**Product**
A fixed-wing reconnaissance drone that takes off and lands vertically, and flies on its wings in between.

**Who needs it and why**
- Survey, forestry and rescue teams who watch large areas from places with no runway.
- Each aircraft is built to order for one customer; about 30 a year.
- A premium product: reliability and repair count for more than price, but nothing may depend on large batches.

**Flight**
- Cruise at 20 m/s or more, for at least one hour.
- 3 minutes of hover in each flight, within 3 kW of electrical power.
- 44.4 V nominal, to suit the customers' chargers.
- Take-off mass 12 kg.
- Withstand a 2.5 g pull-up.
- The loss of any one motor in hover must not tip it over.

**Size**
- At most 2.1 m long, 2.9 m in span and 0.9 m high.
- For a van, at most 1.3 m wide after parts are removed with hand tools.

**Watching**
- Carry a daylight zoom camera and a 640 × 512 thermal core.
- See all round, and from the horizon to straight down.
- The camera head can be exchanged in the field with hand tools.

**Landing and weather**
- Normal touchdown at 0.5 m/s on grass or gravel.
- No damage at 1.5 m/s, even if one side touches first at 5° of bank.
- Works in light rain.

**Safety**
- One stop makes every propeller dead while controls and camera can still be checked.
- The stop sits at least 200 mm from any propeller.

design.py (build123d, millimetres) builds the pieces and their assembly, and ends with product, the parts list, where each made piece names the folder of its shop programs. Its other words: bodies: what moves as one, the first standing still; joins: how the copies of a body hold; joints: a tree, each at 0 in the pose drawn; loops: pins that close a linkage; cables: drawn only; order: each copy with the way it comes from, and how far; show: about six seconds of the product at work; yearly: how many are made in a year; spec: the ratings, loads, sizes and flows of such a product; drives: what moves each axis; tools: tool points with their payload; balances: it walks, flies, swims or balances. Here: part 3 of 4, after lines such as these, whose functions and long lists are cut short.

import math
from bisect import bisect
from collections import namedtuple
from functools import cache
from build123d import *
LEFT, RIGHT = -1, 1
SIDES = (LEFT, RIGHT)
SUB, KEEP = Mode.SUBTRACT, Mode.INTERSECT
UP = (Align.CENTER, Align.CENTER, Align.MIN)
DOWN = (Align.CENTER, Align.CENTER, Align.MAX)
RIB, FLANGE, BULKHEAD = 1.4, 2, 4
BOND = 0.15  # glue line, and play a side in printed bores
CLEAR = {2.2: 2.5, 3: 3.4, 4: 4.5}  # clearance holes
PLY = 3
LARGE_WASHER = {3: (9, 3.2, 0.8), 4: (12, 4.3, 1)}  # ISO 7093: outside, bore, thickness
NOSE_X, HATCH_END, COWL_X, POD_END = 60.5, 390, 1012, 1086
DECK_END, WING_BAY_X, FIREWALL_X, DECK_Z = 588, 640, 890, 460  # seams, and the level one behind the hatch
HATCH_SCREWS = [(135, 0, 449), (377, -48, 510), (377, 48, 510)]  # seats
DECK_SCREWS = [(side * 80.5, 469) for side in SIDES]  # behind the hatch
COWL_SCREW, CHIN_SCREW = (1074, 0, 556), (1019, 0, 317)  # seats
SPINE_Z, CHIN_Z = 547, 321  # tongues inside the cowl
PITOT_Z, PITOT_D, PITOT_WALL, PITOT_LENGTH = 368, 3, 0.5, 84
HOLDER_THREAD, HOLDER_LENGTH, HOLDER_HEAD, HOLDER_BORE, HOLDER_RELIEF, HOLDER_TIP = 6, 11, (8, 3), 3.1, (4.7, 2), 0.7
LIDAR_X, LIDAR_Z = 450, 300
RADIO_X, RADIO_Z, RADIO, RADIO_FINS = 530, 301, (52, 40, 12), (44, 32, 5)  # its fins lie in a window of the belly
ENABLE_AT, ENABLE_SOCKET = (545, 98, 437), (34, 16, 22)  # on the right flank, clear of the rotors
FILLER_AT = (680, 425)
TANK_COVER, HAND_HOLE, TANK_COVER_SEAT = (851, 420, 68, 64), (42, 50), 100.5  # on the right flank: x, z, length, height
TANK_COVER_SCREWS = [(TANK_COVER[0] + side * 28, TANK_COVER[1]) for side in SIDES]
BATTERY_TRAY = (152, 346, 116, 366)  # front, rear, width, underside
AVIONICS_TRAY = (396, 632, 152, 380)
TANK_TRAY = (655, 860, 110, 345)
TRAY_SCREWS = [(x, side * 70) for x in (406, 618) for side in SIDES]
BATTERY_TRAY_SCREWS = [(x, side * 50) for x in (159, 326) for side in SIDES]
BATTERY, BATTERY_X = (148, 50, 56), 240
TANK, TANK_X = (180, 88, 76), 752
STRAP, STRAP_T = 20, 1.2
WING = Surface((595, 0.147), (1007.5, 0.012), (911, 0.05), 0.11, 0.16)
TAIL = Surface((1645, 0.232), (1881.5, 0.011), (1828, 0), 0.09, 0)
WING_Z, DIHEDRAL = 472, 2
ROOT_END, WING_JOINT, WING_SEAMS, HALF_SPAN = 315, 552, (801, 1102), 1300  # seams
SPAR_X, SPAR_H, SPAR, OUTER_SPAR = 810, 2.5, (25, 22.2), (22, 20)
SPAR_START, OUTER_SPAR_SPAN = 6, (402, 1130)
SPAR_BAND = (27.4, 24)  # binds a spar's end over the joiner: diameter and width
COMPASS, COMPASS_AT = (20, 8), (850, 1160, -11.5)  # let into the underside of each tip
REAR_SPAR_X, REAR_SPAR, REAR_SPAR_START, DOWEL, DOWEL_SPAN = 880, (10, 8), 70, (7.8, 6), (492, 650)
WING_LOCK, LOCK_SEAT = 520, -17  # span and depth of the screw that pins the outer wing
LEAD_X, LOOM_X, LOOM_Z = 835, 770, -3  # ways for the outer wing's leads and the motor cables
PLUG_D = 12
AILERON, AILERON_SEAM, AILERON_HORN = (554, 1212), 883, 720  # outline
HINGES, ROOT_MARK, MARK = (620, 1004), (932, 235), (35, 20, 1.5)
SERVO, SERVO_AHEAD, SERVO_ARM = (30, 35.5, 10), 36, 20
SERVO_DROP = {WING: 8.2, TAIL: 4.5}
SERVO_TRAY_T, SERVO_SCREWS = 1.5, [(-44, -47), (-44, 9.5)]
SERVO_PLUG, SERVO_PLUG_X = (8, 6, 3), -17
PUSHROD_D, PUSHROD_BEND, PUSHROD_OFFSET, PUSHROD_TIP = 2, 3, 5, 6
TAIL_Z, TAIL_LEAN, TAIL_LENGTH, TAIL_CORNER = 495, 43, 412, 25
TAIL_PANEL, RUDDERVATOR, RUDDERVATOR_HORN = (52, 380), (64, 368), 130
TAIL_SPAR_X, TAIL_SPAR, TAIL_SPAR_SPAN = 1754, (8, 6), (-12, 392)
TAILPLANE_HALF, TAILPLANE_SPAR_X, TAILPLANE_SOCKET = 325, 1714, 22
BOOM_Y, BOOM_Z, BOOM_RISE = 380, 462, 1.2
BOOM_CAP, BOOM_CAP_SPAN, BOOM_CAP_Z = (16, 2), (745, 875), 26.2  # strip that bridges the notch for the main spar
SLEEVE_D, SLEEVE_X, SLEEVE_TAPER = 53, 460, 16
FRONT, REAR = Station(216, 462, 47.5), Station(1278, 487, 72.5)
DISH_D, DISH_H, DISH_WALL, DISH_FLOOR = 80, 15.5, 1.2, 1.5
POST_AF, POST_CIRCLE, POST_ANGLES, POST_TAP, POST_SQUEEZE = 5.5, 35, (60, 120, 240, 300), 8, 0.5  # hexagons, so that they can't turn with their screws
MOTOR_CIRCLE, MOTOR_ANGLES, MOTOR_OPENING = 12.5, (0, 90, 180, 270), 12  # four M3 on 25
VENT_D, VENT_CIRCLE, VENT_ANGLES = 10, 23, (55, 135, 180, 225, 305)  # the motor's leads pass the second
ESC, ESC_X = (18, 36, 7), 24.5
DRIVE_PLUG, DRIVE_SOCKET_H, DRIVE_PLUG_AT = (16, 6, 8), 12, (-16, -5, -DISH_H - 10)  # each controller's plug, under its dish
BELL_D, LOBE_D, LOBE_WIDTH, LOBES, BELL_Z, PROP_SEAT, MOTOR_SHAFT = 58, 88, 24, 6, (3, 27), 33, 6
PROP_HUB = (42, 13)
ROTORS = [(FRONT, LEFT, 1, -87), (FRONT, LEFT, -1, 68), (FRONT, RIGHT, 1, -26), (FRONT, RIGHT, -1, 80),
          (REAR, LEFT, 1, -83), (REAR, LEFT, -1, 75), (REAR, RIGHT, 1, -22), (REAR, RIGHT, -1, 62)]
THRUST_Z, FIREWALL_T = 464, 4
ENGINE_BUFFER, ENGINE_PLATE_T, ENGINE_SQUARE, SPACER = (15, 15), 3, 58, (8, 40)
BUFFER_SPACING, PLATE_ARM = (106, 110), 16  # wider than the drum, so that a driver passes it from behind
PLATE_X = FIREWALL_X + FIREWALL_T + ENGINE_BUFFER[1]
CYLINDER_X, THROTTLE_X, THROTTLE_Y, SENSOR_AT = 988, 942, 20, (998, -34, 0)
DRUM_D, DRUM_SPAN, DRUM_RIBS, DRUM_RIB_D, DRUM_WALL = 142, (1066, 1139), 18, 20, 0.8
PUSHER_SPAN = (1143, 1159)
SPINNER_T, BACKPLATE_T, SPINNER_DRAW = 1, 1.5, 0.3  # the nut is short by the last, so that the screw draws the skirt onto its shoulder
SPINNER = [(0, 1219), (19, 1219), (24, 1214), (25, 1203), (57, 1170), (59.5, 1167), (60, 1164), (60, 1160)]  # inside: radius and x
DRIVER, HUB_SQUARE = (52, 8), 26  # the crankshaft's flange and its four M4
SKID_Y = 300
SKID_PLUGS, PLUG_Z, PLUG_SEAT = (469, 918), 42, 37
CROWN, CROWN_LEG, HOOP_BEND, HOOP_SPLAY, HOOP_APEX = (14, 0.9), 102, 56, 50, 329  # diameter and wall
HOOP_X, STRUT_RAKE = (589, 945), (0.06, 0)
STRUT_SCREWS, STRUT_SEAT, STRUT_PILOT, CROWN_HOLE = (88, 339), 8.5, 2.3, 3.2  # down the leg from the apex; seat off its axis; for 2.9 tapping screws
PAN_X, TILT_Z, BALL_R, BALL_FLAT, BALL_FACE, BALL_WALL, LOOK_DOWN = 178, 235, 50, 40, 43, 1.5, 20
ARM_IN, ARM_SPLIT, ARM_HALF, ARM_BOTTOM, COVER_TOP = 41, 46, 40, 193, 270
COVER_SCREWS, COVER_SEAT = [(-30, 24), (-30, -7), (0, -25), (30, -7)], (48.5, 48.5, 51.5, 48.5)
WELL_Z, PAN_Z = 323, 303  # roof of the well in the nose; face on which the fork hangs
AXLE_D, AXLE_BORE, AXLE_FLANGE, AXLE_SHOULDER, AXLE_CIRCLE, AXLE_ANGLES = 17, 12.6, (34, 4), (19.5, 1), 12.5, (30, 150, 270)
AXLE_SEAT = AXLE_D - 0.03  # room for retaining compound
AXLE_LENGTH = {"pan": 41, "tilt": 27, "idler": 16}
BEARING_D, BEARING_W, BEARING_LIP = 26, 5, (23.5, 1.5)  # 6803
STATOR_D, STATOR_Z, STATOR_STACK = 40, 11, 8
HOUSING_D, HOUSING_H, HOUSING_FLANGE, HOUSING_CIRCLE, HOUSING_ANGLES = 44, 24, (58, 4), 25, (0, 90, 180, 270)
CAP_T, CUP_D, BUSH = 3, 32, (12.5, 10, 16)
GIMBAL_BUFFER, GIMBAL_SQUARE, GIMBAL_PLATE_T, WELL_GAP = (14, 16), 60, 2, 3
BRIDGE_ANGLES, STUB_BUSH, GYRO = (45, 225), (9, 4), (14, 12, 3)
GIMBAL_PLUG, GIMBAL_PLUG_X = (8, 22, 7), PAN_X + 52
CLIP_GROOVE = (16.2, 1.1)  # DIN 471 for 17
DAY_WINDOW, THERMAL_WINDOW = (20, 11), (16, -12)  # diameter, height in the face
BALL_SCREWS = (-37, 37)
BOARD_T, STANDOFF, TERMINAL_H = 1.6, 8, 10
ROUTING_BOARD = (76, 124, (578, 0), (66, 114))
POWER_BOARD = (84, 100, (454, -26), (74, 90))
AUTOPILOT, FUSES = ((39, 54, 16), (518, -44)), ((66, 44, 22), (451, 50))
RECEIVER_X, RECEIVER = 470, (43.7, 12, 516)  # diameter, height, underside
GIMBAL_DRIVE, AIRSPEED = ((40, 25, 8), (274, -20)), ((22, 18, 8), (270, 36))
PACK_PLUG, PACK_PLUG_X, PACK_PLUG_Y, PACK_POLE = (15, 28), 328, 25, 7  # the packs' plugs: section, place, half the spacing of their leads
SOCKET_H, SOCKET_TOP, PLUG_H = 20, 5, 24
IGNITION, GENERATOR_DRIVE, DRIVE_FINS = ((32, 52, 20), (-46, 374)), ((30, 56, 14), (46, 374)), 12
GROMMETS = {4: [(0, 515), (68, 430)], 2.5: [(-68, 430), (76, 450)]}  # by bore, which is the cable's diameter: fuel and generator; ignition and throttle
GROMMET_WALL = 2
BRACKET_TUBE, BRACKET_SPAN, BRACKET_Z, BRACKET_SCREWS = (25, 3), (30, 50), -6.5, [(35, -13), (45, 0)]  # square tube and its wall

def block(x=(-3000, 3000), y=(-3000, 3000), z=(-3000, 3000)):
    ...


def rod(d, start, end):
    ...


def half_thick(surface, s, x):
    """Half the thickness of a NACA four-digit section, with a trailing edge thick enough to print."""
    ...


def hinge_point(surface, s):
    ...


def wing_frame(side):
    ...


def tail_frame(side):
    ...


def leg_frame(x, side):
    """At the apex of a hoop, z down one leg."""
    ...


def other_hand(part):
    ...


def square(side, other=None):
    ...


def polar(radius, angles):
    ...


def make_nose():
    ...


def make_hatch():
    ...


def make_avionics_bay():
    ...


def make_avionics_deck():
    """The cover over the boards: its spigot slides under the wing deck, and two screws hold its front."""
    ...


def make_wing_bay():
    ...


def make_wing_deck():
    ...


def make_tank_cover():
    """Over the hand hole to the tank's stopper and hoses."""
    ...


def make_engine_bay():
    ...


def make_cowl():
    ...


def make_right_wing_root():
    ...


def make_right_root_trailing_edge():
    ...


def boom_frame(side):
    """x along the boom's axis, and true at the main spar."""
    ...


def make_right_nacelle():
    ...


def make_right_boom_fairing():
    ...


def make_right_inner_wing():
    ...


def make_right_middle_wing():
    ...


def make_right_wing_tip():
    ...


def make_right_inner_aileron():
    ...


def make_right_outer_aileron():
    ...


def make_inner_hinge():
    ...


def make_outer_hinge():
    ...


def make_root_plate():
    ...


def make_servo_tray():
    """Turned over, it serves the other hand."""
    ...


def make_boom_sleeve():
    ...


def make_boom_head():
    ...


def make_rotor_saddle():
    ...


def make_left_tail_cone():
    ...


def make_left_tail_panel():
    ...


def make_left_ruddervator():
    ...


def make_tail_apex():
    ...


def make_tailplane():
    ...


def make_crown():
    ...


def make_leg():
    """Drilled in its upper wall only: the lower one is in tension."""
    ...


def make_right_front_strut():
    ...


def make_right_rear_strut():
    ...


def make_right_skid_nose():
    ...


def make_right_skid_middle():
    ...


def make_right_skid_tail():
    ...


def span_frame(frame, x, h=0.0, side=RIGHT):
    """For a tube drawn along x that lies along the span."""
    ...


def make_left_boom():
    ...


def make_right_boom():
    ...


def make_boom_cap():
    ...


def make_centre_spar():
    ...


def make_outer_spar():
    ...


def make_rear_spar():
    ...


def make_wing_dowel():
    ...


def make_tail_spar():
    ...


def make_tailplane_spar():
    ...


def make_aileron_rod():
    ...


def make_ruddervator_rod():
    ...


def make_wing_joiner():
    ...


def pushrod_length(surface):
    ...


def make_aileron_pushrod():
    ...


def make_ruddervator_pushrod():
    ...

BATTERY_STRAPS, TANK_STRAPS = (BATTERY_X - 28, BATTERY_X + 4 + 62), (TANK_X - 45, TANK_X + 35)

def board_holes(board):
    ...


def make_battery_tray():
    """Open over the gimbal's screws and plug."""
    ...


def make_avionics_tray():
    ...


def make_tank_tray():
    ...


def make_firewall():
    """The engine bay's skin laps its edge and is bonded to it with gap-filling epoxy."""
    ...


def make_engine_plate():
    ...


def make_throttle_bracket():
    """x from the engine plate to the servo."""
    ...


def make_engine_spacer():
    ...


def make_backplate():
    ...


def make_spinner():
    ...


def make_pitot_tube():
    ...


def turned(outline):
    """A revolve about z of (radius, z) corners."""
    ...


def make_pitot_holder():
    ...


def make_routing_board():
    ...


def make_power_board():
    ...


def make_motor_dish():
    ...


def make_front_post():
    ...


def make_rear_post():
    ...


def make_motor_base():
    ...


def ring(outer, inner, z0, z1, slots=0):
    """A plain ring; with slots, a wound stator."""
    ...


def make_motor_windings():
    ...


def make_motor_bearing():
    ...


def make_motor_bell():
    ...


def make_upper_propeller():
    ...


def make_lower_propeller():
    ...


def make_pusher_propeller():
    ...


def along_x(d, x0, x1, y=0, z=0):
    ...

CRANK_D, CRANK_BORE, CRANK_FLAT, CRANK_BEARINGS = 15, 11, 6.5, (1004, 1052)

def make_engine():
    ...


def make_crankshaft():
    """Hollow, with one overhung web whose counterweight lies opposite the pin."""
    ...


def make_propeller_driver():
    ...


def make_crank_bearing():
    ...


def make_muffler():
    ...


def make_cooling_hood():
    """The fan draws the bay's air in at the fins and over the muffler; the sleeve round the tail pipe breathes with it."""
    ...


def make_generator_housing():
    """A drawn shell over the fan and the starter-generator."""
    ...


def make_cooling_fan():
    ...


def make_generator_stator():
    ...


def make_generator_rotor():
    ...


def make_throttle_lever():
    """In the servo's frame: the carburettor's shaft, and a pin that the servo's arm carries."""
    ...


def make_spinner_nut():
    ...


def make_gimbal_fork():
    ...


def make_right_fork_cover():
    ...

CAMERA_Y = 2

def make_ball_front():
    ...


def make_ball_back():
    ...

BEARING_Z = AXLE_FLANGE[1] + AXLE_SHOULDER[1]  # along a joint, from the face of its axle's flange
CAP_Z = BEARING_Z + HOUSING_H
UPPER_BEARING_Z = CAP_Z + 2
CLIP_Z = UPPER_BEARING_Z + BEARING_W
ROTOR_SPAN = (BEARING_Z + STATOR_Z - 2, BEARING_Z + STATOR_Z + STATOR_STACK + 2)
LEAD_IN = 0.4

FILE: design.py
def axle_outline(which):
    length, r, (flange, thick) = AXLE_LENGTH[which], AXLE_SEAT / 2, AXLE_FLANGE
    groove = [(r, CLIP_Z), (CLIP_GROOVE[0] / 2, CLIP_Z), (CLIP_GROOVE[0] / 2, CLIP_Z + CLIP_GROOVE[1]), (r, CLIP_Z + CLIP_GROOVE[1])] if which == "pan" else []
    return [(AXLE_BORE / 2, 0), (flange / 2, 0), (flange / 2, thick), (AXLE_SHOULDER[0] / 2, thick), (AXLE_SHOULDER[0] / 2, BEARING_Z), (r, BEARING_Z),
            *groove, (r, length - LEAD_IN), (r - LEAD_IN, length), (AXLE_BORE / 2, length)]


def axle(which):
    with BuildPart() as part:
        add(turned(axle_outline(which)))
        with Locations(*polar(AXLE_CIRCLE, AXLE_ANGLES)):
            Cylinder(1.5, AXLE_FLANGE[1], align=UP, mode=SUB)  # M3
    return part.part


def make_pan_axle():
    return axle("pan")


def make_tilt_axle():
    return axle("tilt")


def make_idler_axle():
    return axle("idler")


def bearing_seat():
    """From the mouth to the far side of the lip."""
    r, (lip, thick) = BEARING_D / 2 + 0.01, BEARING_LIP
    return [(r + LEAD_IN, 0), (r, LEAD_IN), (r, BEARING_W), (lip / 2, BEARING_W), (lip / 2, BEARING_W + thick)]


def stator_seat():
    """From the mouth down to the lip."""
    r = STATOR_D / 2 + 0.025
    return [(r + LEAD_IN, HOUSING_H), (r, HOUSING_H - LEAD_IN), (r, STATOR_Z), (r - 0.8, STATOR_Z), (r - 0.8, BEARING_W + BEARING_LIP[1])]


def make_motor_housing():
    flange, thick = HOUSING_FLANGE
    with BuildPart() as housing:
        add(turned([*bearing_seat(), *reversed(stator_seat()), (flange / 2, HOUSING_H), (flange / 2, HOUSING_H - thick), (HOUSING_D / 2, HOUSING_H - thick), (HOUSING_D / 2, 0)]))
        with Locations(*[(x, y, HOUSING_H) for x, y in polar(HOUSING_CIRCLE, HOUSING_ANGLES + BRIDGE_ANGLES)]):
            Hole(1.5, thick)  # M3
    return housing.part


CAP_H, CAP_BOSS, CAP_RECESS, CAP_SPIGOT = CLIP_Z - CAP_Z, 30, 37.8, (STATOR_D - 0.02, 1)
CAP_LEADS, PLATE_HOLE = (17, 135, 3.2), 39  # the stator's leads: radius, angle, hole
CAP_ANGLES = [-angle for angle in HOUSING_ANGLES + BRIDGE_ANGLES]  # it is drawn upside down
ROTOR_SPACER = (AXLE_D + 0.1, ROTOR_SPAN[0] - BEARING_Z - BEARING_W)


def make_housing_cap():
    """z from the mouth of its bearing seat down toward the housing."""
    flange, spigot, end = HOUSING_FLANGE[0] / 2, CAP_SPIGOT[0] / 2, CAP_H + CAP_SPIGOT[1]
    with BuildPart() as cap:
        add(turned([*bearing_seat(), (CAP_RECESS / 2, BEARING_W + BEARING_LIP[1]), (CAP_RECESS / 2, end), (spigot, end), (spigot, CAP_H),
                    (flange, CAP_H), (flange, CAP_H - CAP_T), (CAP_BOSS / 2, CAP_H - CAP_T), (CAP_BOSS / 2, 0)]))
        with Locations(*polar(HOUSING_CIRCLE, CAP_ANGLES)):
            Cylinder(CLEAR[3] / 2, 30, mode=SUB)
        with Locations(*polar(CAP_LEADS[0], [-CAP_LEADS[1]])):
            Cylinder(CAP_LEADS[2] / 2, 30, mode=SUB)
    return cap.part


def make_bearing_cup():
    return turned([*bearing_seat(), (CUP_D / 2, BEARING_W + BEARING_LIP[1]), (CUP_D / 2, 0)])


def make_rotor_spacer():
    return ring(AXLE_SHOULDER[0], ROTOR_SPACER[0], 0, ROTOR_SPACER[1])


def make_gimbal_plate():
    with BuildPart() as plate:
        with BuildSketch():
            RectangleRounded(GIMBAL_SQUARE + 12, GIMBAL_SQUARE + 12, 6)
            Circle(PLATE_HOLE / 2, mode=SUB)
            RectangleRounded(HOUSING_FLANGE[0] + 1, BRIDGE_W + 0.4, 1, rotation=BRIDGE_ANGLES[0], mode=SUB)  # the bridge passes, and clocks the gimbal
            with Locations(*square(GIMBAL_SQUARE), *polar(HOUSING_CIRCLE, HOUSING_ANGLES)):
                Circle(CLEAR[3] / 2, mode=SUB)
        extrude(amount=GIMBAL_PLATE_T)
    return plate.part


BRIDGE_Z, BRIDGE_H, BRIDGE_W = CAP_Z + CAP_T, 16, 10
BUFFER_Z = PAN_Z + BRIDGE_Z - GIMBAL_BUFFER[1]
ENCODER_D, ENCODER_T, READER, READER_R = 24, 3, (6, 10, 4), 15.5


def make_slip_ring_bridge():
    """Its ring is piloted on the cap's boss."""
    span = 2 * READER_R + READER[0]
    with BuildPart() as bridge:
        with BuildSketch():
            Rectangle(HOUSING_FLANGE[0], BRIDGE_W, rotation=BRIDGE_ANGLES[0])
            Circle(HOUSING_FLANGE[0] / 2, mode=KEEP)
            Circle(PLATE_HOLE / 2 - 0.2)
            with Locations(*polar(HOUSING_CIRCLE, BRIDGE_ANGLES)):
                Circle(CLEAR[3] / 2, mode=SUB)
            with Locations(*polar(CAP_LEADS[0], [CAP_LEADS[1]])):
                Circle(CAP_LEADS[2] - 0.7, mode=SUB)
            Circle(CAP_BOSS / 2 + 0.1, mode=SUB)
        extrude(amount=2)
        with Locations(Pos(0, 0, 2) * Rot(0, 0, BRIDGE_ANGLES[0])):
            Box(span + 6, BRIDGE_W, BRIDGE_H - 2, align=UP)
            Box(span, BRIDGE_W + 1, BRIDGE_H - 4, align=UP, mode=SUB)
        with Locations((0, 0, BRIDGE_H)):
            Cylinder(STUB_BUSH[0] / 2 + 2, 2, align=DOWN)
            Hole(STUB_BUSH[0] / 2 + 0.05, 2)
    return bridge.part


def make_gimbal_stator():
    with BuildPart() as stator:
        add(eased_ring(STATOR_D, 25.5, STATOR_STACK))
        add(ring(37, 28, -3.6, STATOR_STACK + 3.6))
        with PolarLocations(12.75, 12):
            Box(2.4, 1.2, 30, mode=SUB)  # slot mouths
    return stator.part


def make_gimbal_rotor():
    with BuildPart() as rotor:
        add(ring(24.7, AXLE_D, 0, ROTOR_SPAN[1] - ROTOR_SPAN[0]))
        with PolarLocations(12.35, 14):
            Box(4, 0.5, 30, mode=SUB)  # between the magnets
    return rotor.part


def eased_ring(outer, inner, high):
    with BuildPart() as part:
        add(ring(outer, inner, 0, high))
        chamfer(part.edges().filter_by(GeomType.CIRCLE), 0.3)
    return part.part


def make_bearing_inner():
    return eased_ring(19.9, AXLE_D, BEARING_W)


def make_bearing_outer():
    with BuildPart() as outer:
        add(eased_ring(BEARING_D, BEARING_LIP[0] + 0.4, BEARING_W))
        add(ring(BEARING_D - 1, 20.1, 0.3, BEARING_W - 0.3))  # balls and seals
    return outer.part


EXTERNAL_CIRCLIP_T = 1  # ring thickness
EXTERNAL_CIRCLIP_LUG = 3.8  # height of the lugs, across the ring
EXTERNAL_CIRCLIP_B = 2.3  # ring's width opposite the gap
EXTERNAL_CIRCLIP_HOLE = 1.7  # plier holes
EXTERNAL_CIRCLIP_WIDE = 3.4  # width of a lug, along the ring
EXTERNAL_CIRCLIP_GROOVE = 16.2  # groove diameter
EXTERNAL_CIRCLIP_GAP = 3.3  # gap between the lugs, fitted


def make_external_circlip_ring():
    inner = EXTERNAL_CIRCLIP_GROOVE / 2  # it sits on the groove's floor
    across = EXTERNAL_CIRCLIP_GAP / 2 + EXTERNAL_CIRCLIP_WIDE / 2  # from the middle to a plier hole
    with BuildPart() as ring:
        with BuildSketch() as flat:
            with Locations((0, 0.2 * EXTERNAL_CIRCLIP_B)):
                Circle(inner + 0.8 * EXTERNAL_CIRCLIP_B)  # off centre: the ring thins towards its lugs
            with Locations((-across, -0.6 * inner), (across, -0.6 * inner)):
                Rectangle(EXTERNAL_CIRCLIP_WIDE, inner + EXTERNAL_CIRCLIP_LUG, align=(Align.CENTER, Align.MAX))
            Circle(inner + EXTERNAL_CIRCLIP_LUG, mode=Mode.INTERSECT)
            Circle(inner, mode=Mode.SUBTRACT)
            Rectangle(EXTERNAL_CIRCLIP_GAP, inner + 2 * EXTERNAL_CIRCLIP_LUG, align=(Align.CENTER, Align.MAX), mode=Mode.SUBTRACT)
            fillet(flat.vertices(), 0.15 * EXTERNAL_CIRCLIP_B)
            down = math.sqrt((inner + EXTERNAL_CIRCLIP_LUG - EXTERNAL_CIRCLIP_HOLE) ** 2 - across**2)
            with Locations((-across, -down), (across, -down)):
                Circle(EXTERNAL_CIRCLIP_HOLE / 2, mode=Mode.SUBTRACT)  # for the pliers
        extrude(amount=EXTERNAL_CIRCLIP_T)
    return ring.part


def make_encoder_ring():
    return ring(ENCODER_D, AXLE_D, 0, ENCODER_T)


def make_slip_ring():
    with BuildPart() as capsule:
        Cylinder(AXLE_BORE / 2 - 0.05, 22, align=DOWN)
        Cylinder(2.55, 16, align=DOWN, mode=SUB)
    return capsule.part


def make_slip_ring_stub():
    with BuildPart() as stub:
        with Locations((0, 0, -15.9)):
            Cylinder(2.5, 22, align=UP)
    return stub.part


def camera(window, size):
    with BuildPart() as part:
        with Locations((4 - BALL_FACE, 0, 0)):
            Box(*size, align=(Align.MIN, Align.CENTER, Align.CENTER))
        add(along_x(window[0], -BALL_FACE - 2.5, 5 - BALL_FACE))
        add(along_x(window[0] - 3, -BALL_FACE - 3, -BALL_FACE - 1.5), mode=SUB)  # the lens lies back in its hood
    return part.part


def make_daylight_camera():
    return camera(DAY_WINDOW, (56, 22, 22))


def make_thermal_camera():
    return camera(THERMAL_WINDOW, (28, 21, 21))


# ---------------------------------------------------------------- bought units and fasteners

def unit(size, corner=2.0):
    with BuildPart() as case:
        Box(*size, align=UP)
        fillet(case.edges().filter_by(Axis.Z), corner)
    return case.part


def make_servo_case():
    """About the output shaft, which points along +y; the arm's plane is y = 0."""
    with BuildPart() as case:
        add(block((7 - SERVO[0], 7), (-4.5 - SERVO[1], -4.5), (-SERVO[2] / 2, SERVO[2] / 2)))
        chamfer(case.edges().filter_by(Axis.Y), 0.8)
        add(rod(5.1, (0, -12, 0), (0, 0, 0)), mode=SUB)
        with Locations((SERVO_PLUG_X, -4.5 - SERVO[1], 0)):
            Box(SERVO_PLUG[0], 2 * SERVO_PLUG[1], SERVO_PLUG[2], mode=SUB)
    return case.part


def make_servo_plug():
    with BuildPart() as plug:
        with Locations((SERVO_PLUG_X, -4.5 - SERVO[1], 0)):
            Box(SERVO_PLUG[0], 2 * SERVO_PLUG[1], SERVO_PLUG[2])
    return plug.part


def make_servo_arm():
    with BuildPart() as arm:
        with BuildSketch(Plane.XZ):
            with Locations((0, -SERVO_ARM / 2)):
                SlotCenterToCenter(SERVO_ARM, 7, rotation=90)
            with Locations((0, -SERVO_ARM)):
                Circle(PUSHROD_D / 2 + 0.05, mode=SUB)
        extrude(amount=1.5, both=True)
        add(rod(5, (0, -11.9, 0), (0, 0, 0)))
    return arm.part


def make_tank():
    with BuildPart() as tank:
        Box(*TANK, align=UP)
        fillet(tank.edges(), 12)
        offset(amount=-1.2, mode=SUB)
        add(along_x(22, TANK[0] / 2 - 1, TANK[0] / 2 + 8, 0, TANK[2] / 2))  # stopper with feed, filler and vent lines
    return tank.part


def strap(width, high, corner):
    """Round its load and under the tray."""
    with BuildPart() as band:
        with BuildSketch(Plane.YZ) as loop:
            with Locations((0, (high - PLY) / 2)):
                Rectangle(width, high + PLY)
            fillet(loop.vertices().group_by(Axis.Y)[-1], corner)
            inside = loop.face()
            offset(amount=STRAP_T)
            add(inside, mode=SUB)
        extrude(amount=STRAP / 2, both=True)
    return band.part


def make_battery():
    with BuildPart() as pack:
        Box(*BATTERY, align=UP)
        fillet(pack.edges().filter_by(Axis.X), 4)
    return pack.part


def make_height_sensor():
    with BuildPart() as sensor:
        add(unit((40, 22, 12)))
        Box(29, 13, 3, align=DOWN)
    return sensor.part


def make_satellite_receiver():
    with BuildPart() as puck:
        Cylinder(RECEIVER[0] / 2, RECEIVER[1], align=UP)
        chamfer(puck.edges().sort_by(Axis.Z)[-1], 2)
    return puck.part


def make_compass():
    with BuildPart() as puck:
        Cylinder(COMPASS[0] / 2, COMPASS[1], align=UP)
    return puck.part


def finned(size, fins, pitch=4):
    """A case on z = 0 with fins along x: their length, width in all, and height above it or, if negative, below."""
    long, wide, high = fins
    with BuildPart() as case:
        add(unit(size))
        with Locations((0, 0, size[2] if high > 0 else 0)):
            with GridLocations(0, pitch, 1, int(wide // pitch)):
                Box(long, 1, abs(high), align=UP if high > 0 else DOWN)
    return case.part


def make_radio():
    return finned(RADIO, (*RADIO_FINS[:2], -RADIO_FINS[2]))


def make_generator_drive():
    high, wide, deep = GENERATOR_DRIVE[0]
    return finned((wide, high, deep), (wide - 4, high, DRIVE_FINS))


def socket_shell(size, deep):
    """Its face is z = 0."""
    with BuildPart() as shell:
        with Locations((0, 0, -size[2])):
            add(unit(size, min(2, size[1] / 4)))
        Box(size[0] - 3, size[1] - 3, deep, align=DOWN, mode=SUB)
    return shell.part


def plug_shell(size, deep):
    with BuildPart() as shell:
        add(unit(size, min(2, size[1] / 4)))
        Box(size[0] - 3, size[1] - 3, deep - 0.1, align=DOWN)
    return shell.part


def make_enable_plug():
    long, high, _ = ENABLE_SOCKET
    with BuildPart() as bridge:
        add(plug_shell((long - 2, high - 2, 18), 12))
        with BuildSketch(Plane.XZ):
            with Locations((0, 12)):
                SlotOverall(long - 10, 6)  # eye for a pull cord
        extrude(amount=high, both=True, mode=SUB)
    return bridge.part

def grommet(d, panel=FIREWALL_T, wall=GROMMET_WALL):
    """Push-in kind: a tapered lip goes through the panel."""
    bore, hole = d / 2, d / 2 + wall
    return turned([(bore, -wall), (hole - wall / 4, -wall), (hole + wall / 2, 0), (hole, 0), (hole, panel), (hole + wall, panel), (hole + 0.75 * wall, panel + wall), (bore, panel + wall)])


def large_washer(d):
    outside, bore, thick = LARGE_WASHER[d]
    return ring(outside, bore, -thick, 0)


def make_wing_socket():
    with BuildPart() as socket:
        Cylinder(PLUG_D / 2, 16, align=DOWN)
        Cylinder(4.1, 8, align=DOWN, mode=SUB)
    return socket.part


def make_wing_plug():
    with BuildPart() as plug:
        Cylinder(PLUG_D / 2, 14, align=UP)
        Cylinder(4, 7.5, align=DOWN)
    return plug.part


def make_filler_valve():
    return turned([(0, 0), (5.5, 0), (6, -0.5), (6, -12), (2.5, -12), (2.5, -20), (0, -20)])


def buffer(size, thread, deep):
    with BuildPart() as mount:
        Cylinder(size[0] / 2, size[1], align=UP)
        Cylinder(thread / 2, deep, align=UP, mode=SUB)
        with Locations((0, 0, size[1])):
            Hole(thread / 2, deep)
    return mount.part


def make_gimbal_buffer():
    """A hollow silicone barrel between two tapped ends."""
    (d, high), deep = GIMBAL_BUFFER, GIMBAL_BUFFER_TAP
    with BuildPart() as mount:
        add(buffer(GIMBAL_BUFFER, 3, deep))
        add(rod(d - 3, (0, 0, deep), (0, 0, high - deep)), mode=SUB)
    return mount.part


def hexagon(across, high, bore):
    with BuildPart() as nut:
        with BuildSketch():
            RegularPolygon(across / 2, 6, major_radius=False)
            Circle(bore / 2, mode=SUB)
        extrude(amount=high)
    return nut.part


def make_propeller_nut():
    with BuildPart() as nut:
        add(hexagon(10, 5.2, MOTOR_SHAFT))
        add(ring(9.4, MOTOR_SHAFT, 5.2, 7))
    return nut.part


def screw(outline, key):
    with BuildPart() as part:
        add(turned(outline))
        with BuildSketch(Plane.XY.offset(outline[-1][1])):
            RegularPolygon(key / 2, 6, major_radius=False)
        extrude(amount=-0.6 * outline[-1][1], mode=SUB)
    return part.part


@cache
def button(d, length):
    """ISO 7380."""
    r, high = 0.95 * d, 0.55 * d
    return screw([(0, -length), (d / 2, -length), (d / 2, 0), (r, 0), (r, 0.15 * high), (0.78 * r, 0.65 * high), (0.48 * r, high), (0, high)], {3: 2, 4: 2.5}[d])


def cap_screw(length):
    """ISO 4762 M4."""
    return screw([(0, -length), (2, -length), (2, 0), (3.5, 0), (3.5, 4), (0, 4)], 3)


@cache
def tapping(d, length):
    r, high = {2.2: (2.1, 1.8), 2.9: (2.75, 2.4)}[d]
    return screw([(0, -length), (0.1 * d, -length), (d / 2, 0.8 * d - length), (d / 2, 0), (r, 0), (r, 0.56 * high), (0.66 * r, high), (0, high)], 0.7 * d)


@cache
def insert(d, length):
    return ring(d + 1, d, -length, 0)


# ---------------------------------------------------------------- the other side

def make_left_wing_root():
    return other_hand(make_right_wing_root())


def make_left_root_trailing_edge():
    return other_hand(make_right_root_trailing_edge())


def make_left_nacelle():
    return other_hand(make_right_nacelle())


def make_left_boom_fairing():
    return other_hand(make_right_boom_fairing())


def make_left_inner_wing():
    return other_hand(make_right_inner_wing())


def make_left_middle_wing():
    return other_hand(make_right_middle_wing())


def make_left_wing_tip():
    return other_hand(make_right_wing_tip())


def make_left_inner_aileron():
    return other_hand(make_right_inner_aileron())


def make_left_outer_aileron():
    return other_hand(make_right_outer_aileron())


def make_left_front_strut():
    return other_hand(make_right_front_strut())


def make_left_rear_strut():
    return other_hand(make_right_rear_strut())


def make_left_skid_nose():
    return other_hand(make_right_skid_nose())


def make_left_skid_middle():
    return other_hand(make_right_skid_middle())


def make_left_skid_tail():
    return other_hand(make_right_skid_tail())


def make_left_fork_cover():
    return other_hand(make_right_fork_cover())


def make_right_tail_cone():
    return other_hand(make_left_tail_cone())


def make_right_tail_panel():
    return other_hand(make_left_tail_panel())


def make_right_ruddervator():
    return other_hand(make_left_ruddervator())


# ---------------------------------------------------------------- where the pieces go; of two, the left one comes first

HERE, FLIP, TO_X = Pos(0, 0, 0), Rot(180, 0, 0), Rot(0, 90, 0)
AFT, FORE, ABOVE, BELOW = (1, 0, 0), (-1, 0, 0), (0, 0, 1), (0, 0, -1)
INSERT_LENGTH, HOLDER_INSERT, WASHER_T, KEEPER = 5, 9, 1.6, (5, 1.2)
ENGINE_BUFFER_TAP, GIMBAL_BUFFER_TAP = 5.5, 4


def facing(point, way):
    """At the point, with z that way."""
    return Plane(point, z_dir=way).location


def way(frame, x=0.0, y=0.0, z=1.0):
    return (frame * Pos(x, y, z)).position - frame.position


def spot(frame, x=0.0, y=0.0, z=0.0):
    return (frame * Pos(x, y, z)).position


def on_skin(x, s, side):
    """On the wing's upper skin."""
    skin = lambda x, s: Vector(x, side * s, (1 + WING.bias) * half_thick(WING, s, x) + BOND)
    along, across = skin(x + 1, s) - skin(x - 1, s), (skin(x, s + 1) - skin(x, s - 1)) * side
    return wing_frame(side) * Plane(skin(x, s), along, along.cross(across)).location


def hand(surface, side):
    """1 where a surface lies as it is drawn, -1 where it is mirrored."""
    return side if surface is WING else -side


def hinge_place(surface, side, s):
    point, sign = hinge_point(surface, s), hand(surface, side)
    frame = wing_frame(side) if surface is WING else tail_frame(side)
    return frame * Pos(point.X, sign * s, point.Z) * Rot(0, 0, -sign * math.degrees(math.atan(surface.hinge[1])))


Control = namedtuple("Control", "name hand horn tray shaft pushrod")


def control(name, surface, side, s):
    horn, sign = hinge_place(surface, side, s), hand(surface, side)
    tray = horn * Pos(0, 0, -SERVO_DROP[surface])
    shaft = tray * Pos(-SERVO_AHEAD, 0, 0)
    slope = math.degrees(math.atan(SERVO_DROP[surface] / SERVO_AHEAD))
    return Control(name, sign, horn, tray, shaft, shaft * Pos(0, 0, -SERVO_ARM) * Rot(0, -slope, 0) * (HERE if sign > 0 else FLIP))


WORDS = {LEFT: "Left", RIGHT: "Right"}
WINGS, TAILS = [wing_frame(side) for side in SIDES], [tail_frame(side) for side in SIDES]
BOOMS, SKIDS = [Pos(0, side * BOOM_Y, 0) for side in SIDES], [Pos(0, side * SKID_Y, 0) for side in SIDES]
CONTROLS = ([control(f"{WORDS[side].lower()} aileron", WING, side, AILERON_HORN) for side in SIDES]
            + [control(f"{WORDS[side].lower()} ruddervator", TAIL, side, RUDDERVATOR_HORN) for side in SIDES])
THRUST = Pos(0, 0, THRUST_Z)
THROTTLE = Plane((THROTTLE_X, THROTTLE_Y, THRUST_Z), ABOVE, AFT).location
SERVO_CASES = [c.shaft * (HERE if c.hand > 0 else FLIP) for c in CONTROLS] + [THROTTLE]
SERVO_ARMS = [c.shaft * Rot(0, 0, 0 if c.hand > 0 else 180) for c in CONTROLS] + [THROTTLE]
KEEPERS = [c.pushrod * facing((x, -1.8, 0), (0, -1, 0)) for c, surface in zip(CONTROLS, (WING, WING, TAIL, TAIL)) for x in (0, pushrod_length(surface))]
WING_PLUGS = [frame * facing((LEAD_X + 10, side * WING_JOINT, SPAR_H), (0, side, 0)) for side, frame in zip(SIDES, WINGS)]

# A lift motor's frame lies on the outside of its dish, z away from the boom and x toward the controller
MOTORS = [Pos(st.x, side * BOOM_Y, st.z + up * (st.gap / 2 + DISH_H)) * (HERE if up > 0 else FLIP) * Rot(0, 0, 180 * (st is REAR)) for st, side, up, _ in ROTORS]
PROPELLERS = [Pos(frame.position) * Rot(0, 0, angle) * (HERE if up > 0 else FLIP) * Pos(0, 0, PROP_SEAT) for frame, (_, _, up, angle) in zip(MOTORS, ROTORS)]
LEAD_VENT = polar(VENT_CIRCLE, VENT_ANGLES)[1]
DRIVE_PLUGS = [frame * Pos(DRIVE_PLUG_AT) for frame in MOTORS]
POSTS = {st: [Pos(st.x + x, side * BOOM_Y + y, st.z) for side in SIDES for x, y in polar(POST_CIRCLE, POST_ANGLES)] for st in (FRONT, REAR)}

DRUM = THRUST * Pos(DRUM_SPAN[0], 0, 0) * TO_X
BUFFER_PLACES = [(y, THRUST_Z + z) for y, z in square(*BUFFER_SPACING)]
ON_FIREWALL = lambda y, z: Plane((FIREWALL_X + FIREWALL_T, y, z), (0, 1, 0), AFT).location
SPACER_PLACES = [(y, THRUST_Z + z) for y, z in square(ENGINE_SQUARE)]
SPINNER_NOSE = SPINNER[0][1]

# Gimbal joints: z along the axle, from the face of its flange
FORK, PAN = Pos(PAN_X, 0, 0), Pos(PAN_X, 0, PAN_Z)
TILT = Pos(PAN_X, -ARM_IN, TILT_Z) * Rot(-90, 0, 0) * Rot(0, 0, 180)
IDLER = Pos(PAN_X, ARM_IN, TILT_Z) * Rot(90, 0, 0)
BALL = Pos(PAN_X, 0, TILT_Z) * Rot(0, -LOOK_DOWN, 0)
BEARINGS = [PAN * Pos(0, 0, BEARING_Z), PAN * Pos(0, 0, UPPER_BEARING_Z), TILT * Pos(0, 0, BEARING_Z), IDLER * Pos(0, 0, BEARING_Z)]
CUP_END = BEARING_Z + BEARING_W + BEARING_LIP[1]
ENCODER_RINGS = [PAN * Pos(0, 0, AXLE_LENGTH["pan"] - ENCODER_T), IDLER * Pos(0, 0, CUP_END + 0.5)]
READERS = [PAN * Rot(0, 0, 45) * Pos(READER_R, 0, AXLE_LENGTH["pan"] - ENCODER_T - 0.5), IDLER * Pos(READER_R, 0, CUP_END)]
SLIP_RING = PAN * Pos(0, 0, AXLE_LENGTH["pan"] + 2)
GIMBAL_SOCKET = Pos(GIMBAL_PLUG_X, 0, WELL_Z + FLANGE + GIMBAL_PLUG[2])
ON_CAMERA = BALL * Pos(0, CAMERA_Y, DAY_WINDOW[1] + 11)

BATTERY_DECK, AVIONICS_DECK, TANK_DECK = (size[3] + PLY for size in (BATTERY_TRAY, AVIONICS_TRAY, TANK_TRAY))
BOARD_Z = AVIONICS_DECK + STANDOFF
BOARD_HOLES = board_holes(ROUTING_BOARD) + board_holes(POWER_BOARD)
HOLDER = facing((NOSE_X + HOLDER_HEAD[1], 0, PITOT_Z), FORE)
ENABLE = Plane(ENABLE_AT, AFT, (0, 1, 0)).location
PACK_SOCKETS = [Pos(PACK_PLUG_X, side * PACK_PLUG_Y, BATTERY_DECK + SOCKET_TOP) for side in SIDES]
COMPASSES = [frame * Pos(COMPASS_AT[0], side * COMPASS_AT[1], COMPASS_AT[2]) for side, frame in zip(SIDES, WINGS)]
LEGS = [leg_frame(x, side) * Plane((0, 0, 0), ABOVE, (0, -side, 0)).location for x in HOOP_X for side in SIDES]
FILLER = facing((FILLER_AT[0], 99, FILLER_AT[1]), (0, 1, 0))

# Screws: each place is the face under the head, z toward the driver
SEATS = {
    "Tank cover screw": [facing((x, TANK_COVER_SEAT, z), (0, 1, 0)) for x, z in TANK_COVER_SCREWS],
    "Deck screw": [facing((HATCH_END, y, z), FORE) for y, z in DECK_SCREWS],
    "Hatch screw": [Pos(seat) for seat in HATCH_SCREWS],
    "Tray screw": [Pos(x, y, deck + LARGE_WASHER[3][2]) for deck, places in ((AVIONICS_DECK, TRAY_SCREWS), (BATTERY_DECK, BATTERY_TRAY_SCREWS)) for x, y in places],
    "Standoff screw": [Pos(x, y, AVIONICS_TRAY[3]) * FLIP for x, y in BOARD_HOLES],
    "Board screw": [Pos(x, y, BOARD_Z + BOARD_T) for x, y in BOARD_HOLES],
    "Cowl screw": [Pos(COWL_SCREW)],
    "Chin screw": [Pos(CHIN_SCREW) * FLIP],
    "Firewall screw": [facing((FIREWALL_X - LARGE_WASHER[4][2], y, z), FORE) for y, z in BUFFER_PLACES],
    "Engine plate screw": [facing((PLATE_X + ENGINE_PLATE_T, y, z), AFT) for y, z in BUFFER_PLACES],
    "Engine screw": [facing((PLATE_X, y, z), FORE) for y, z in SPACER_PLACES],
    "Bracket screw": [facing((PLATE_X, y, THRUST_Z + z), FORE) for y, z in BRACKET_SCREWS],
    "Hub screw": [facing((PUSHER_SPAN[1] + BACKPLATE_T, y, THRUST_Z + z), AFT) for y, z in square(HUB_SQUARE)],
    "Spinner screw": [facing((SPINNER_NOSE + SPINNER_T, 0, THRUST_Z), AFT)],
    "Wing lock screw": [frame * Pos(SPAR_X, side * WING_LOCK, LOCK_SEAT) * FLIP for side, frame in zip(SIDES, WINGS)],
    "Servo tray screw": [c.tray * Pos(x, c.hand * y, -SERVO[2] / 2 - SERVO_TRAY_T) * FLIP for c in CONTROLS for x, y in SERVO_SCREWS],
    "Motor screw": [frame * Pos(x, y, -DISH_FLOOR) * FLIP for frame in MOTORS for x, y in polar(MOTOR_CIRCLE, MOTOR_ANGLES)],
    "Post screw": [frame * Pos(x, y, 0) for frame in MOTORS for x, y in polar(POST_CIRCLE, POST_ANGLES)],
    "Strut screw": [leg_frame(x, side) * facing((0, -side * STRUT_SEAT, far), (0, -side, 0)) for side in SIDES for x in HOOP_X for far in STRUT_SCREWS],
    "Drain plug": [facing((x, side * (SKID_Y + PLUG_SEAT), PLUG_Z), (0, side, 0)) for side in SIDES for x in SKID_PLUGS],
    "Gimbal buffer screw": [Pos(PAN_X + x, y, z) * turn for z, turn in ((BUFFER_Z - FLANGE, FLIP), (PAN_Z + BRIDGE_Z + GIMBAL_PLATE_T, HERE)) for x, y in square(GIMBAL_SQUARE)],
    "Housing screw": [PAN * Pos(x, y, BRIDGE_Z + GIMBAL_PLATE_T) for x, y in polar(HOUSING_CIRCLE, HOUSING_ANGLES + BRIDGE_ANGLES)],
    "Axle screw": [joint * Pos(x, y, -3) * FLIP for joint in (PAN, TILT, IDLER) for x, y in polar(AXLE_CIRCLE, AXLE_ANGLES)],
    "Cover screw": [facing((PAN_X + x, side * seat, TILT_Z + z), (0, side, 0)) for side in SIDES for (x, z), seat in zip(COVER_SCREWS, COVER_SEAT) if x],
    "Long cover screw": [facing((PAN_X + x, side * seat, TILT_Z + z), (0, side, 0)) for side in SIDES for (x, z), seat in zip(COVER_SCREWS, COVER_SEAT) if not x],
    "Shell screw": [BALL * facing((2, 0, z), AFT) for z in BALL_SCREWS],
}
UNDER = lambda name, deep: [seat * Pos(0, 0, -deep) for seat in SEATS[name]]
SEATS["Washer M3"], SEATS["Washer M4"] = SEATS["Tray screw"], SEATS["Firewall screw"]
SEATS["Insert M3"] = (UNDER("Tray screw", LARGE_WASHER[3][2] + PLY) + UNDER("Hatch screw", 3) + UNDER("Cowl screw", COWL_SCREW[2] - SPINE_Z)
                      + UNDER("Chin screw", CHIN_Z - CHIN_SCREW[2]) + UNDER("Deck screw", FLANGE) + UNDER("Tank cover screw", 2.5))
SEATS["Insert M4"] = UNDER("Wing lock screw", 0) + UNDER("Drain plug", 0)

if __name__ == "__main__":
    copies = lambda piece, places: [place * piece for place in places]
    along_span = lambda frames, x, h, sign=1: [span_frame(frame, x, h, sign * side) for side, frame in zip(SIDES, frames)]
    along_hinge = lambda surface, s: [hinge_place(surface, side, s) * Rot(0, 0, 90 * hand(surface, side)) for side in SIDES]
    upper, lower = PROPELLERS[::2], PROPELLERS[1::2]
    assembly = Compound(children=[
        HERE * make_wing_bay(),  # Wing bay-1
        HERE * make_wing_deck(),  # Wing deck-1
        HERE * make_avionics_bay(),  # Avionics bay-1
        HERE * make_avionics_deck(),  # Avionics deck-1
        HERE * make_nose(),  # Nose-1
        HERE * make_hatch(),  # Hatch-1
        HERE * make_engine_bay(),  # Engine bay-1
        HERE * make_cowl(),  # Cowl-1
        HERE * make_firewall(),  # Firewall-1
        *copies(grommet(4), [facing((FIREWALL_X, y, z), AFT) for y, z in GROMMETS[4]]),  # Grommet
        *copies(grommet(2.5), [facing((FIREWALL_X, y, z), AFT) for y, z in GROMMETS[2.5]]),  # Small grommet
        HERE * make_tank_cover(),  # Tank cover-1
        HOLDER * make_pitot_holder(),  # Pitot holder-1
        HOLDER * insert(HOLDER_THREAD, HOLDER_INSERT),  # Insert M6-1
        Pos(0, 0, PITOT_Z) * TO_X * make_pitot_tube(),  # Pitot tube-1

        Pos(0, 0, BATTERY_TRAY[3]) * make_battery_tray(),  # Battery tray-1
        *copies(make_battery(), [Pos(BATTERY_X, side * BATTERY[1] / 2, BATTERY_DECK) for side in SIDES]),  # Battery
        *copies(strap(2 * BATTERY[1], BATTERY[2], 4), [Pos(x, 0, BATTERY_DECK) for x in BATTERY_STRAPS]),  # Battery strap
        *copies(socket_shell((*PACK_PLUG, SOCKET_H), 12), PACK_SOCKETS),  # Battery socket
        *copies(plug_shell((*PACK_PLUG, PLUG_H), 12), PACK_SOCKETS),  # Battery plug
        Pos(*FUSES[1], AVIONICS_DECK) * unit(FUSES[0]),  # Fuse holder-1
        Pos(*GIMBAL_DRIVE[1], BATTERY_TRAY[3]) * FLIP * unit(GIMBAL_DRIVE[0]),  # Gimbal drive-1
        Pos(*AIRSPEED[1], BATTERY_TRAY[3]) * FLIP * unit(AIRSPEED[0]),  # Airspeed sensor-1
        ENABLE * socket_shell(ENABLE_SOCKET, 12),  # Enable socket-1
        ENABLE * make_enable_plug(),  # Enable plug-1
        Pos(0, 0, AVIONICS_TRAY[3]) * make_avionics_tray(),  # Avionics tray-1
        *copies(hexagon(5.5, STANDOFF, 3), [Pos(x, y, AVIONICS_DECK) for x, y in BOARD_HOLES]),  # Standoff
        Pos(*ROUTING_BOARD[2], BOARD_Z) * make_routing_board(),  # Routing board-1
        Pos(*POWER_BOARD[2], BOARD_Z) * make_power_board(),  # Power board-1
        Pos(*AUTOPILOT[1], AVIONICS_DECK) * unit(AUTOPILOT[0]),  # Autopilot-1
        Pos(RADIO_X, 0, RADIO_Z) * make_radio(),  # Radio-1
        ON_FIREWALL(*GENERATOR_DRIVE[1]) * make_generator_drive(),  # Generator drive-1
        Pos(RECEIVER_X, 0, RECEIVER[2]) * make_satellite_receiver(),  # Satellite receiver-1
        Pos(LIDAR_X, 0, LIDAR_Z) * make_height_sensor(),  # Height sensor-1
        Pos(0, 0, TANK_TRAY[3]) * make_tank_tray(),  # Tank tray-1
        Pos(TANK_X, 0, TANK_DECK) * make_tank(),  # Tank-1
        *copies(strap(TANK[1], TANK[2], 12), [Pos(x, 0, TANK_DECK) for x in TANK_STRAPS]),  # Tank strap
        FILLER * make_filler_valve(),  # Filler valve-1
        ON_FIREWALL(*IGNITION[1]) * Rot(0, 0, 90) * unit(IGNITION[0]),  # Ignition module-1

        *copies(buffer(ENGINE_BUFFER, 4, ENGINE_BUFFER_TAP), [facing((FIREWALL_X + FIREWALL_T, y, z), AFT) for y, z in BUFFER_PLACES]),  # Engine buffer
        Pos(PLATE_X, 0, THRUST_Z) * make_engine_plate(),  # Engine plate-1
        *copies(make_engine_spacer(), [facing((PLATE_X + ENGINE_PLATE_T, y, z), AFT) for y, z in SPACER_PLACES]),  # Engine spacer
        THRUST * Pos(PLATE_X + ENGINE_PLATE_T, 0, 0) * make_throttle_bracket(),  # Throttle bracket-1
        THRUST * make_engine(),  # Engine-1
        THRUST * make_crankshaft(),  # Crankshaft-1
        THRUST * Pos(PUSHER_SPAN[0] - DRIVER[1], 0, 0) * TO_X * make_propeller_driver(),  # Propeller driver-1
        *copies(make_crank_bearing(), [THRUST * Pos(x, 0, 0) * TO_X for x in CRANK_BEARINGS]),  # Crank bearing
        THRUST * make_muffler(),  # Muffler-1
        THRUST * make_cooling_hood(),  # Cooling hood-1
        DRUM * make_cooling_fan(),  # Cooling fan-1
        THROTTLE * make_throttle_lever(),  # Throttle lever-1
        DRUM * make_generator_housing(),  # Generator housing-1
        DRUM * make_generator_stator(),  # Generator stator-1
        DRUM * make_generator_rotor(),  # Generator rotor-1
        Plane((PUSHER_SPAN[1], 0, THRUST_Z), (0, 1, 0), FORE).location * make_pusher_propeller(),  # Pusher propeller-1
        THRUST * Pos(PUSHER_SPAN[1], 0, 0) * TO_X * make_backplate(),  # Backplate-1
        THRUST * Pos(PUSHER_SPAN[1] + BACKPLATE_T, 0, 0) * TO_X * make_spinner_nut(),  # Spinner nut-1
        facing((SPINNER_NOSE, 0, THRUST_Z), FORE) * make_spinner(),  # Spinner-1

        Pos(SPAR_X, 0, WING_Z + SPAR_H / math.cos(math.radians(DIHEDRAL))) * make_wing_joiner(),  # Wing joiner-1
        *copies(make_centre_spar(), along_span(WINGS, SPAR_X, SPAR_H)),  # Centre spar
        *copies(ring(SPAR_BAND[0], SPAR[0], SPAR_START, SPAR_START + SPAR_BAND[1]), [frame * TO_X for frame in along_span(WINGS, SPAR_X, SPAR_H)]),  # Spar band
        *copies(make_rear_spar(), along_span(WINGS, REAR_SPAR_X, SPAR_H - 0.5)),  # Rear spar
        *copies(make_outer_spar(), along_span(WINGS, SPAR_X, SPAR_H)),  # Outer spar
        *copies(make_wing_dowel(), along_span(WINGS, REAR_SPAR_X, SPAR_H - 0.5)),  # Wing dowel
        HERE * make_left_wing_root(),  # Left wing root-1
        HERE * make_right_wing_root(),  # Right wing root-1
        HERE * make_left_root_trailing_edge(),  # Left root trailing edge-1
        HERE * make_right_root_trailing_edge(),  # Right root trailing edge-1
        *copies(make_root_plate(), [on_skin(*ROOT_MARK, side) for side in SIDES]),  # Root plate
        BOOMS[0] * make_left_nacelle(),  # Left nacelle-1
        BOOMS[1] * make_right_nacelle(),  # Right nacelle-1
        *copies(make_wing_socket(), WING_PLUGS),  # Wing socket
        *copies(make_wing_plug(), WING_PLUGS),  # Wing plug
        *copies(make_compass(), COMPASSES),  # Compass
        WINGS[0] * make_left_inner_wing(),  # Left inner wing-1
        WINGS[1] * make_right_inner_wing(),  # Right inner wing-1
        WINGS[0] * make_left_middle_wing(),  # Left middle wing-1
        WINGS[1] * make_right_middle_wing(),  # Right middle wing-1
        WINGS[0] * make_left_wing_tip(),  # Left wing tip-1
        WINGS[1] * make_right_wing_tip(),  # Right wing tip-1
        WINGS[0] * make_left_inner_aileron(),  # Left inner aileron-1
        WINGS[1] * make_right_inner_aileron(),  # Right inner aileron-1
        WINGS[0] * make_left_outer_aileron(),  # Left outer aileron-1
        WINGS[1] * make_right_outer_aileron(),  # Right outer aileron-1
        *copies(make_inner_hinge(), [hinge_place(WING, side, HINGES[0]) for side in SIDES]),  # Inner hinge
        *copies(make_outer_hinge(), [hinge_place(WING, side, HINGES[1]) for side in SIDES]),  # Outer hinge
        *copies(make_aileron_rod(), along_hinge(WING, AILERON[0])),  # Aileron rod
        *copies(make_servo_tray(), [c.tray * Pos(0, 0, -(SERVO[2] + SERVO_TRAY_T) / 2) * (HERE if c.hand > 0 else FLIP) for c in CONTROLS]),  # Servo tray
        *copies(make_servo_case(), SERVO_CASES),  # Servo
        *copies(make_servo_arm(), SERVO_ARMS),  # Servo arm
        *copies(make_servo_plug(), SERVO_CASES),  # Servo plug
        *copies(make_aileron_pushrod(), [c.pushrod for c in CONTROLS[:2]]),  # Aileron pushrod
        *copies(make_ruddervator_pushrod(), [c.pushrod for c in CONTROLS[2:]]),  # Ruddervator pushrod
        *copies(ring(KEEPER[0], PUSHROD_D, 0, KEEPER[1]), KEEPERS),  # Pushrod keeper

        boom_frame(LEFT) * make_left_boom(),  # Left boom-1
        boom_frame(RIGHT) * make_right_boom(),  # Right boom-1
        *copies(make_boom_cap(), [boom_frame(side) * Pos(sum(BOOM_CAP_SPAN) / 2, 0, BOOM_CAP_Z) for side in SIDES]),  # Boom cap
        *copies(make_boom_sleeve(), [boom_frame(side) * Pos(SLEEVE_X, 0, 0) * TO_X for side in SIDES]),  # Boom sleeve
        *copies(make_boom_head(), [boom * Pos(FRONT.x, 0, FRONT.z) for boom in BOOMS]),  # Boom head
        BOOMS[0] * make_left_boom_fairing(),  # Left boom fairing-1
        BOOMS[1] * make_right_boom_fairing(),  # Right boom fairing-1
        *copies(make_rotor_saddle(), BOOMS),  # Rotor saddle
        BOOMS[0] * make_left_tail_cone(),  # Left tail cone-1
        BOOMS[1] * make_right_tail_cone(),  # Right tail cone-1
        TAILS[0] * make_left_tail_panel(),  # Left tail panel-1
        TAILS[1] * make_right_tail_panel(),  # Right tail panel-1
        TAILS[0] * make_left_ruddervator(),  # Left ruddervator-1
        TAILS[1] * make_right_ruddervator(),  # Right ruddervator-1
        HERE * make_tail_apex(),  # Tail apex-1
        *copies(make_tail_spar(), along_span(TAILS, TAIL_SPAR_X, 0, -1)),  # Tail spar
        *copies(make_ruddervator_rod(), along_hinge(TAIL, TAIL_PANEL[0])),  # Ruddervator rod
        *copies(make_tailplane(), [Pos(0, 0, TAIL_Z) * turn for turn in (FLIP, HERE)]),  # Tailplane
        span_frame(Pos(0, 0, TAIL_Z), TAILPLANE_SPAR_X) * make_tailplane_spar(),  # Tailplane spar-1

        *copies(make_front_post(), POSTS[FRONT]),  # Front post
        *copies(make_rear_post(), POSTS[REAR]),  # Rear post
        *copies(make_motor_dish(), MOTORS),  # Motor dish
        *copies(grommet(VENT_D - 2, DISH_FLOOR, 1), [frame * Pos(*LEAD_VENT, -DISH_FLOOR) for frame in MOTORS]),  # Lead grommet
        *copies(unit(ESC), [frame * Pos(ESC_X, 0, -DISH_FLOOR) * FLIP for frame in MOTORS]),  # Speed controller
        *copies(socket_shell((*DRIVE_PLUG[:2], DRIVE_SOCKET_H), 6), DRIVE_PLUGS),  # Drive socket
        *copies(plug_shell(DRIVE_PLUG, 6), DRIVE_PLUGS),  # Drive plug
        *copies(make_motor_base(), MOTORS),  # Motor base
        *copies(make_motor_windings(), MOTORS),  # Motor windings
        *copies(make_motor_bearing(), [frame * Pos(0, 0, z) for frame in MOTORS for z in (1, 19)]),  # Motor bearing
        *copies(make_motor_bell(), MOTORS),  # Motor bell
        *copies(make_upper_propeller(), upper),  # Upper propeller
        *copies(make_lower_propeller(), lower),  # Lower propeller
        *copies(ring(12, 6.4, 0, WASHER_T), [place * Pos(0, 0, PROP_HUB[1]) for place in PROPELLERS]),  # Propeller washer
        *copies(make_propeller_nut(), [place * Pos(0, 0, PROP_HUB[1] + WASHER_T) for place in PROPELLERS]),  # Propeller nut

        *copies(make_crown(), [Pos(x, 0, HOOP_APEX) for x in HOOP_X]),  # Crown
        *copies(make_leg(), LEGS),  # Leg
        HERE * make_left_front_strut(),  # Left front strut-1
        HERE * make_right_front_strut(),  # Right front strut-1
        HERE * make_left_rear_strut(),  # Left rear strut-1
        HERE * make_right_rear_strut(),  # Right rear strut-1
        SKIDS[0] * make_left_skid_nose(),  # Left skid nose-1
        SKIDS[1] * make_right_skid_nose(),  # Right skid nose-1
        SKIDS[0] * make_left_skid_middle(),  # Left skid middle-1
        SKIDS[1] * make_right_skid_middle(),  # Right skid middle-1
        SKIDS[0] * make_left_skid_tail(),  # Left skid tail-1
        SKIDS[1] * make_right_skid_tail(),  # Right skid tail-1

        *copies(make_gimbal_buffer(), [Pos(PAN_X + x, y, BUFFER_Z) for x, y in square(GIMBAL_SQUARE)]),  # Gimbal buffer
        GIMBAL_SOCKET * socket_shell(GIMBAL_PLUG, 4),  # Gimbal socket-1
        GIMBAL_SOCKET * plug_shell(GIMBAL_PLUG, 4),  # Gimbal plug-1
        PAN * Pos(0, 0, BRIDGE_Z) * make_gimbal_plate(),  # Gimbal plate-1
        PAN * Pos(0, 0, BRIDGE_Z) * make_slip_ring_bridge(),  # Slip ring bridge-1
        SLIP_RING * make_slip_ring(),  # Slip ring-1
        SLIP_RING * make_slip_ring_stub(),  # Slip ring stub-1
        PAN * Pos(0, 0, BRIDGE_Z + BRIDGE_H) * ring(STUB_BUSH[0], 5.04, 1 - STUB_BUSH[1], 1),  # Stub bush-1

        PAN * Pos(0, 0, CLIP_Z) * FLIP * make_housing_cap(),  # Housing cap-1
        PAN * Pos(0, 0, CLIP_Z) * make_external_circlip_ring(),  # Circlip-1
        *copies(make_motor_housing(), [joint * Pos(0, 0, BEARING_Z) for joint in (PAN, TILT)]),  # Motor housing
        *copies(make_gimbal_stator(), [joint * Pos(0, 0, BEARING_Z + STATOR_Z) for joint in (PAN, TILT)]),  # Gimbal stator
        *copies(make_gimbal_rotor(), [joint * Pos(0, 0, ROTOR_SPAN[0]) for joint in (PAN, TILT)]),  # Gimbal rotor
        *copies(make_rotor_spacer(), [joint * Pos(0, 0, BEARING_Z + BEARING_W) for joint in (PAN, TILT)]),  # Rotor spacer
        *copies(make_bearing_inner(), BEARINGS),  # Bearing inner ring
        *copies(make_bearing_outer(), BEARINGS),  # Bearing outer ring
        *copies(make_encoder_ring(), ENCODER_RINGS),  # Encoder ring
        *copies(unit(READER, 0.5), READERS),  # Encoder reader
        PAN * make_pan_axle(),  # Pan axle-1
        TILT * make_tilt_axle(),  # Tilt axle-1
        IDLER * make_idler_axle(),  # Idler axle-1
        *copies(ring(BUSH[0], BUSH[1], 0, BUSH[2]), [TILT, IDLER]),  # Cable bush
        IDLER * Pos(0, 0, BEARING_Z) * make_bearing_cup(),  # Bearing cup-1
        FORK * make_gimbal_fork(),  # Gimbal fork-1
        FORK * make_left_fork_cover(),  # Left fork cover-1
        FORK * make_right_fork_cover(),  # Right fork cover-1
        BALL * make_ball_front(),  # Ball front-1
        BALL * make_ball_back(),  # Ball back-1
        BALL * Pos(0, CAMERA_Y, DAY_WINDOW[1]) * make_daylight_camera(),  # Daylight camera-1
        BALL * Pos(0, CAMERA_Y, THERMAL_WINDOW[1]) * make_thermal_camera(),  # Thermal camera-1
        ON_CAMERA * unit(GYRO, 1),  # Camera gyro-1

        *copies(insert(3, INSERT_LENGTH), SEATS["Insert M3"]),  # Insert M3
        *copies(insert(4, INSERT_LENGTH), SEATS["Insert M4"]),  # Insert M4
        *copies(large_washer(3), SEATS["Washer M3"]),  # Washer M3
        *copies(large_washer(4), SEATS["Washer M4"]),  # Washer M4
        *copies(button(3, 8), SEATS["Tank cover screw"]),  # Tank cover screw
        *copies(button(3, 8), SEATS["Deck screw"]),  # Deck screw
        *copies(button(3, 8), SEATS["Hatch screw"]),  # Hatch screw
        *copies(button(3, 8), SEATS["Tray screw"]),  # Tray screw
        *copies(button(3, 6), SEATS["Standoff screw"]),  # Standoff screw
        *copies(button(3, 5), SEATS["Board screw"]),  # Board screw
        *copies(button(3, 16), SEATS["Cowl screw"]),  # Cowl screw
        *copies(button(3, 8), SEATS["Chin screw"]),  # Chin screw
        *copies(button(4, 10), SEATS["Firewall screw"]),  # Firewall screw
        *copies(button(4, 8), SEATS["Engine plate screw"]),  # Engine plate screw
        *copies(cap_screw(50), SEATS["Engine screw"]),  # Engine screw
        *copies(button(3, 8), SEATS["Bracket screw"]),  # Bracket screw
        *copies(button(4, 25), SEATS["Hub screw"]),  # Hub screw
        *copies(button(4, 10), SEATS["Spinner screw"]),  # Spinner screw
        *copies(button(4, 16), SEATS["Wing lock screw"]),  # Wing lock screw
        *copies(tapping(2.2, 6.5), SEATS["Servo tray screw"]),  # Servo tray screw
        *copies(button(3, 5), SEATS["Motor screw"]),  # Motor screw
        *copies(button(3, 8), SEATS["Post screw"]),  # Post screw
        *copies(tapping(2.9, 6.5), SEATS["Strut screw"]),  # Strut screw
        *copies(button(4, 6), SEATS["Drain plug"]),  # Drain plug
        *copies(button(3, 5), SEATS["Gimbal buffer screw"]),  # Gimbal buffer screw
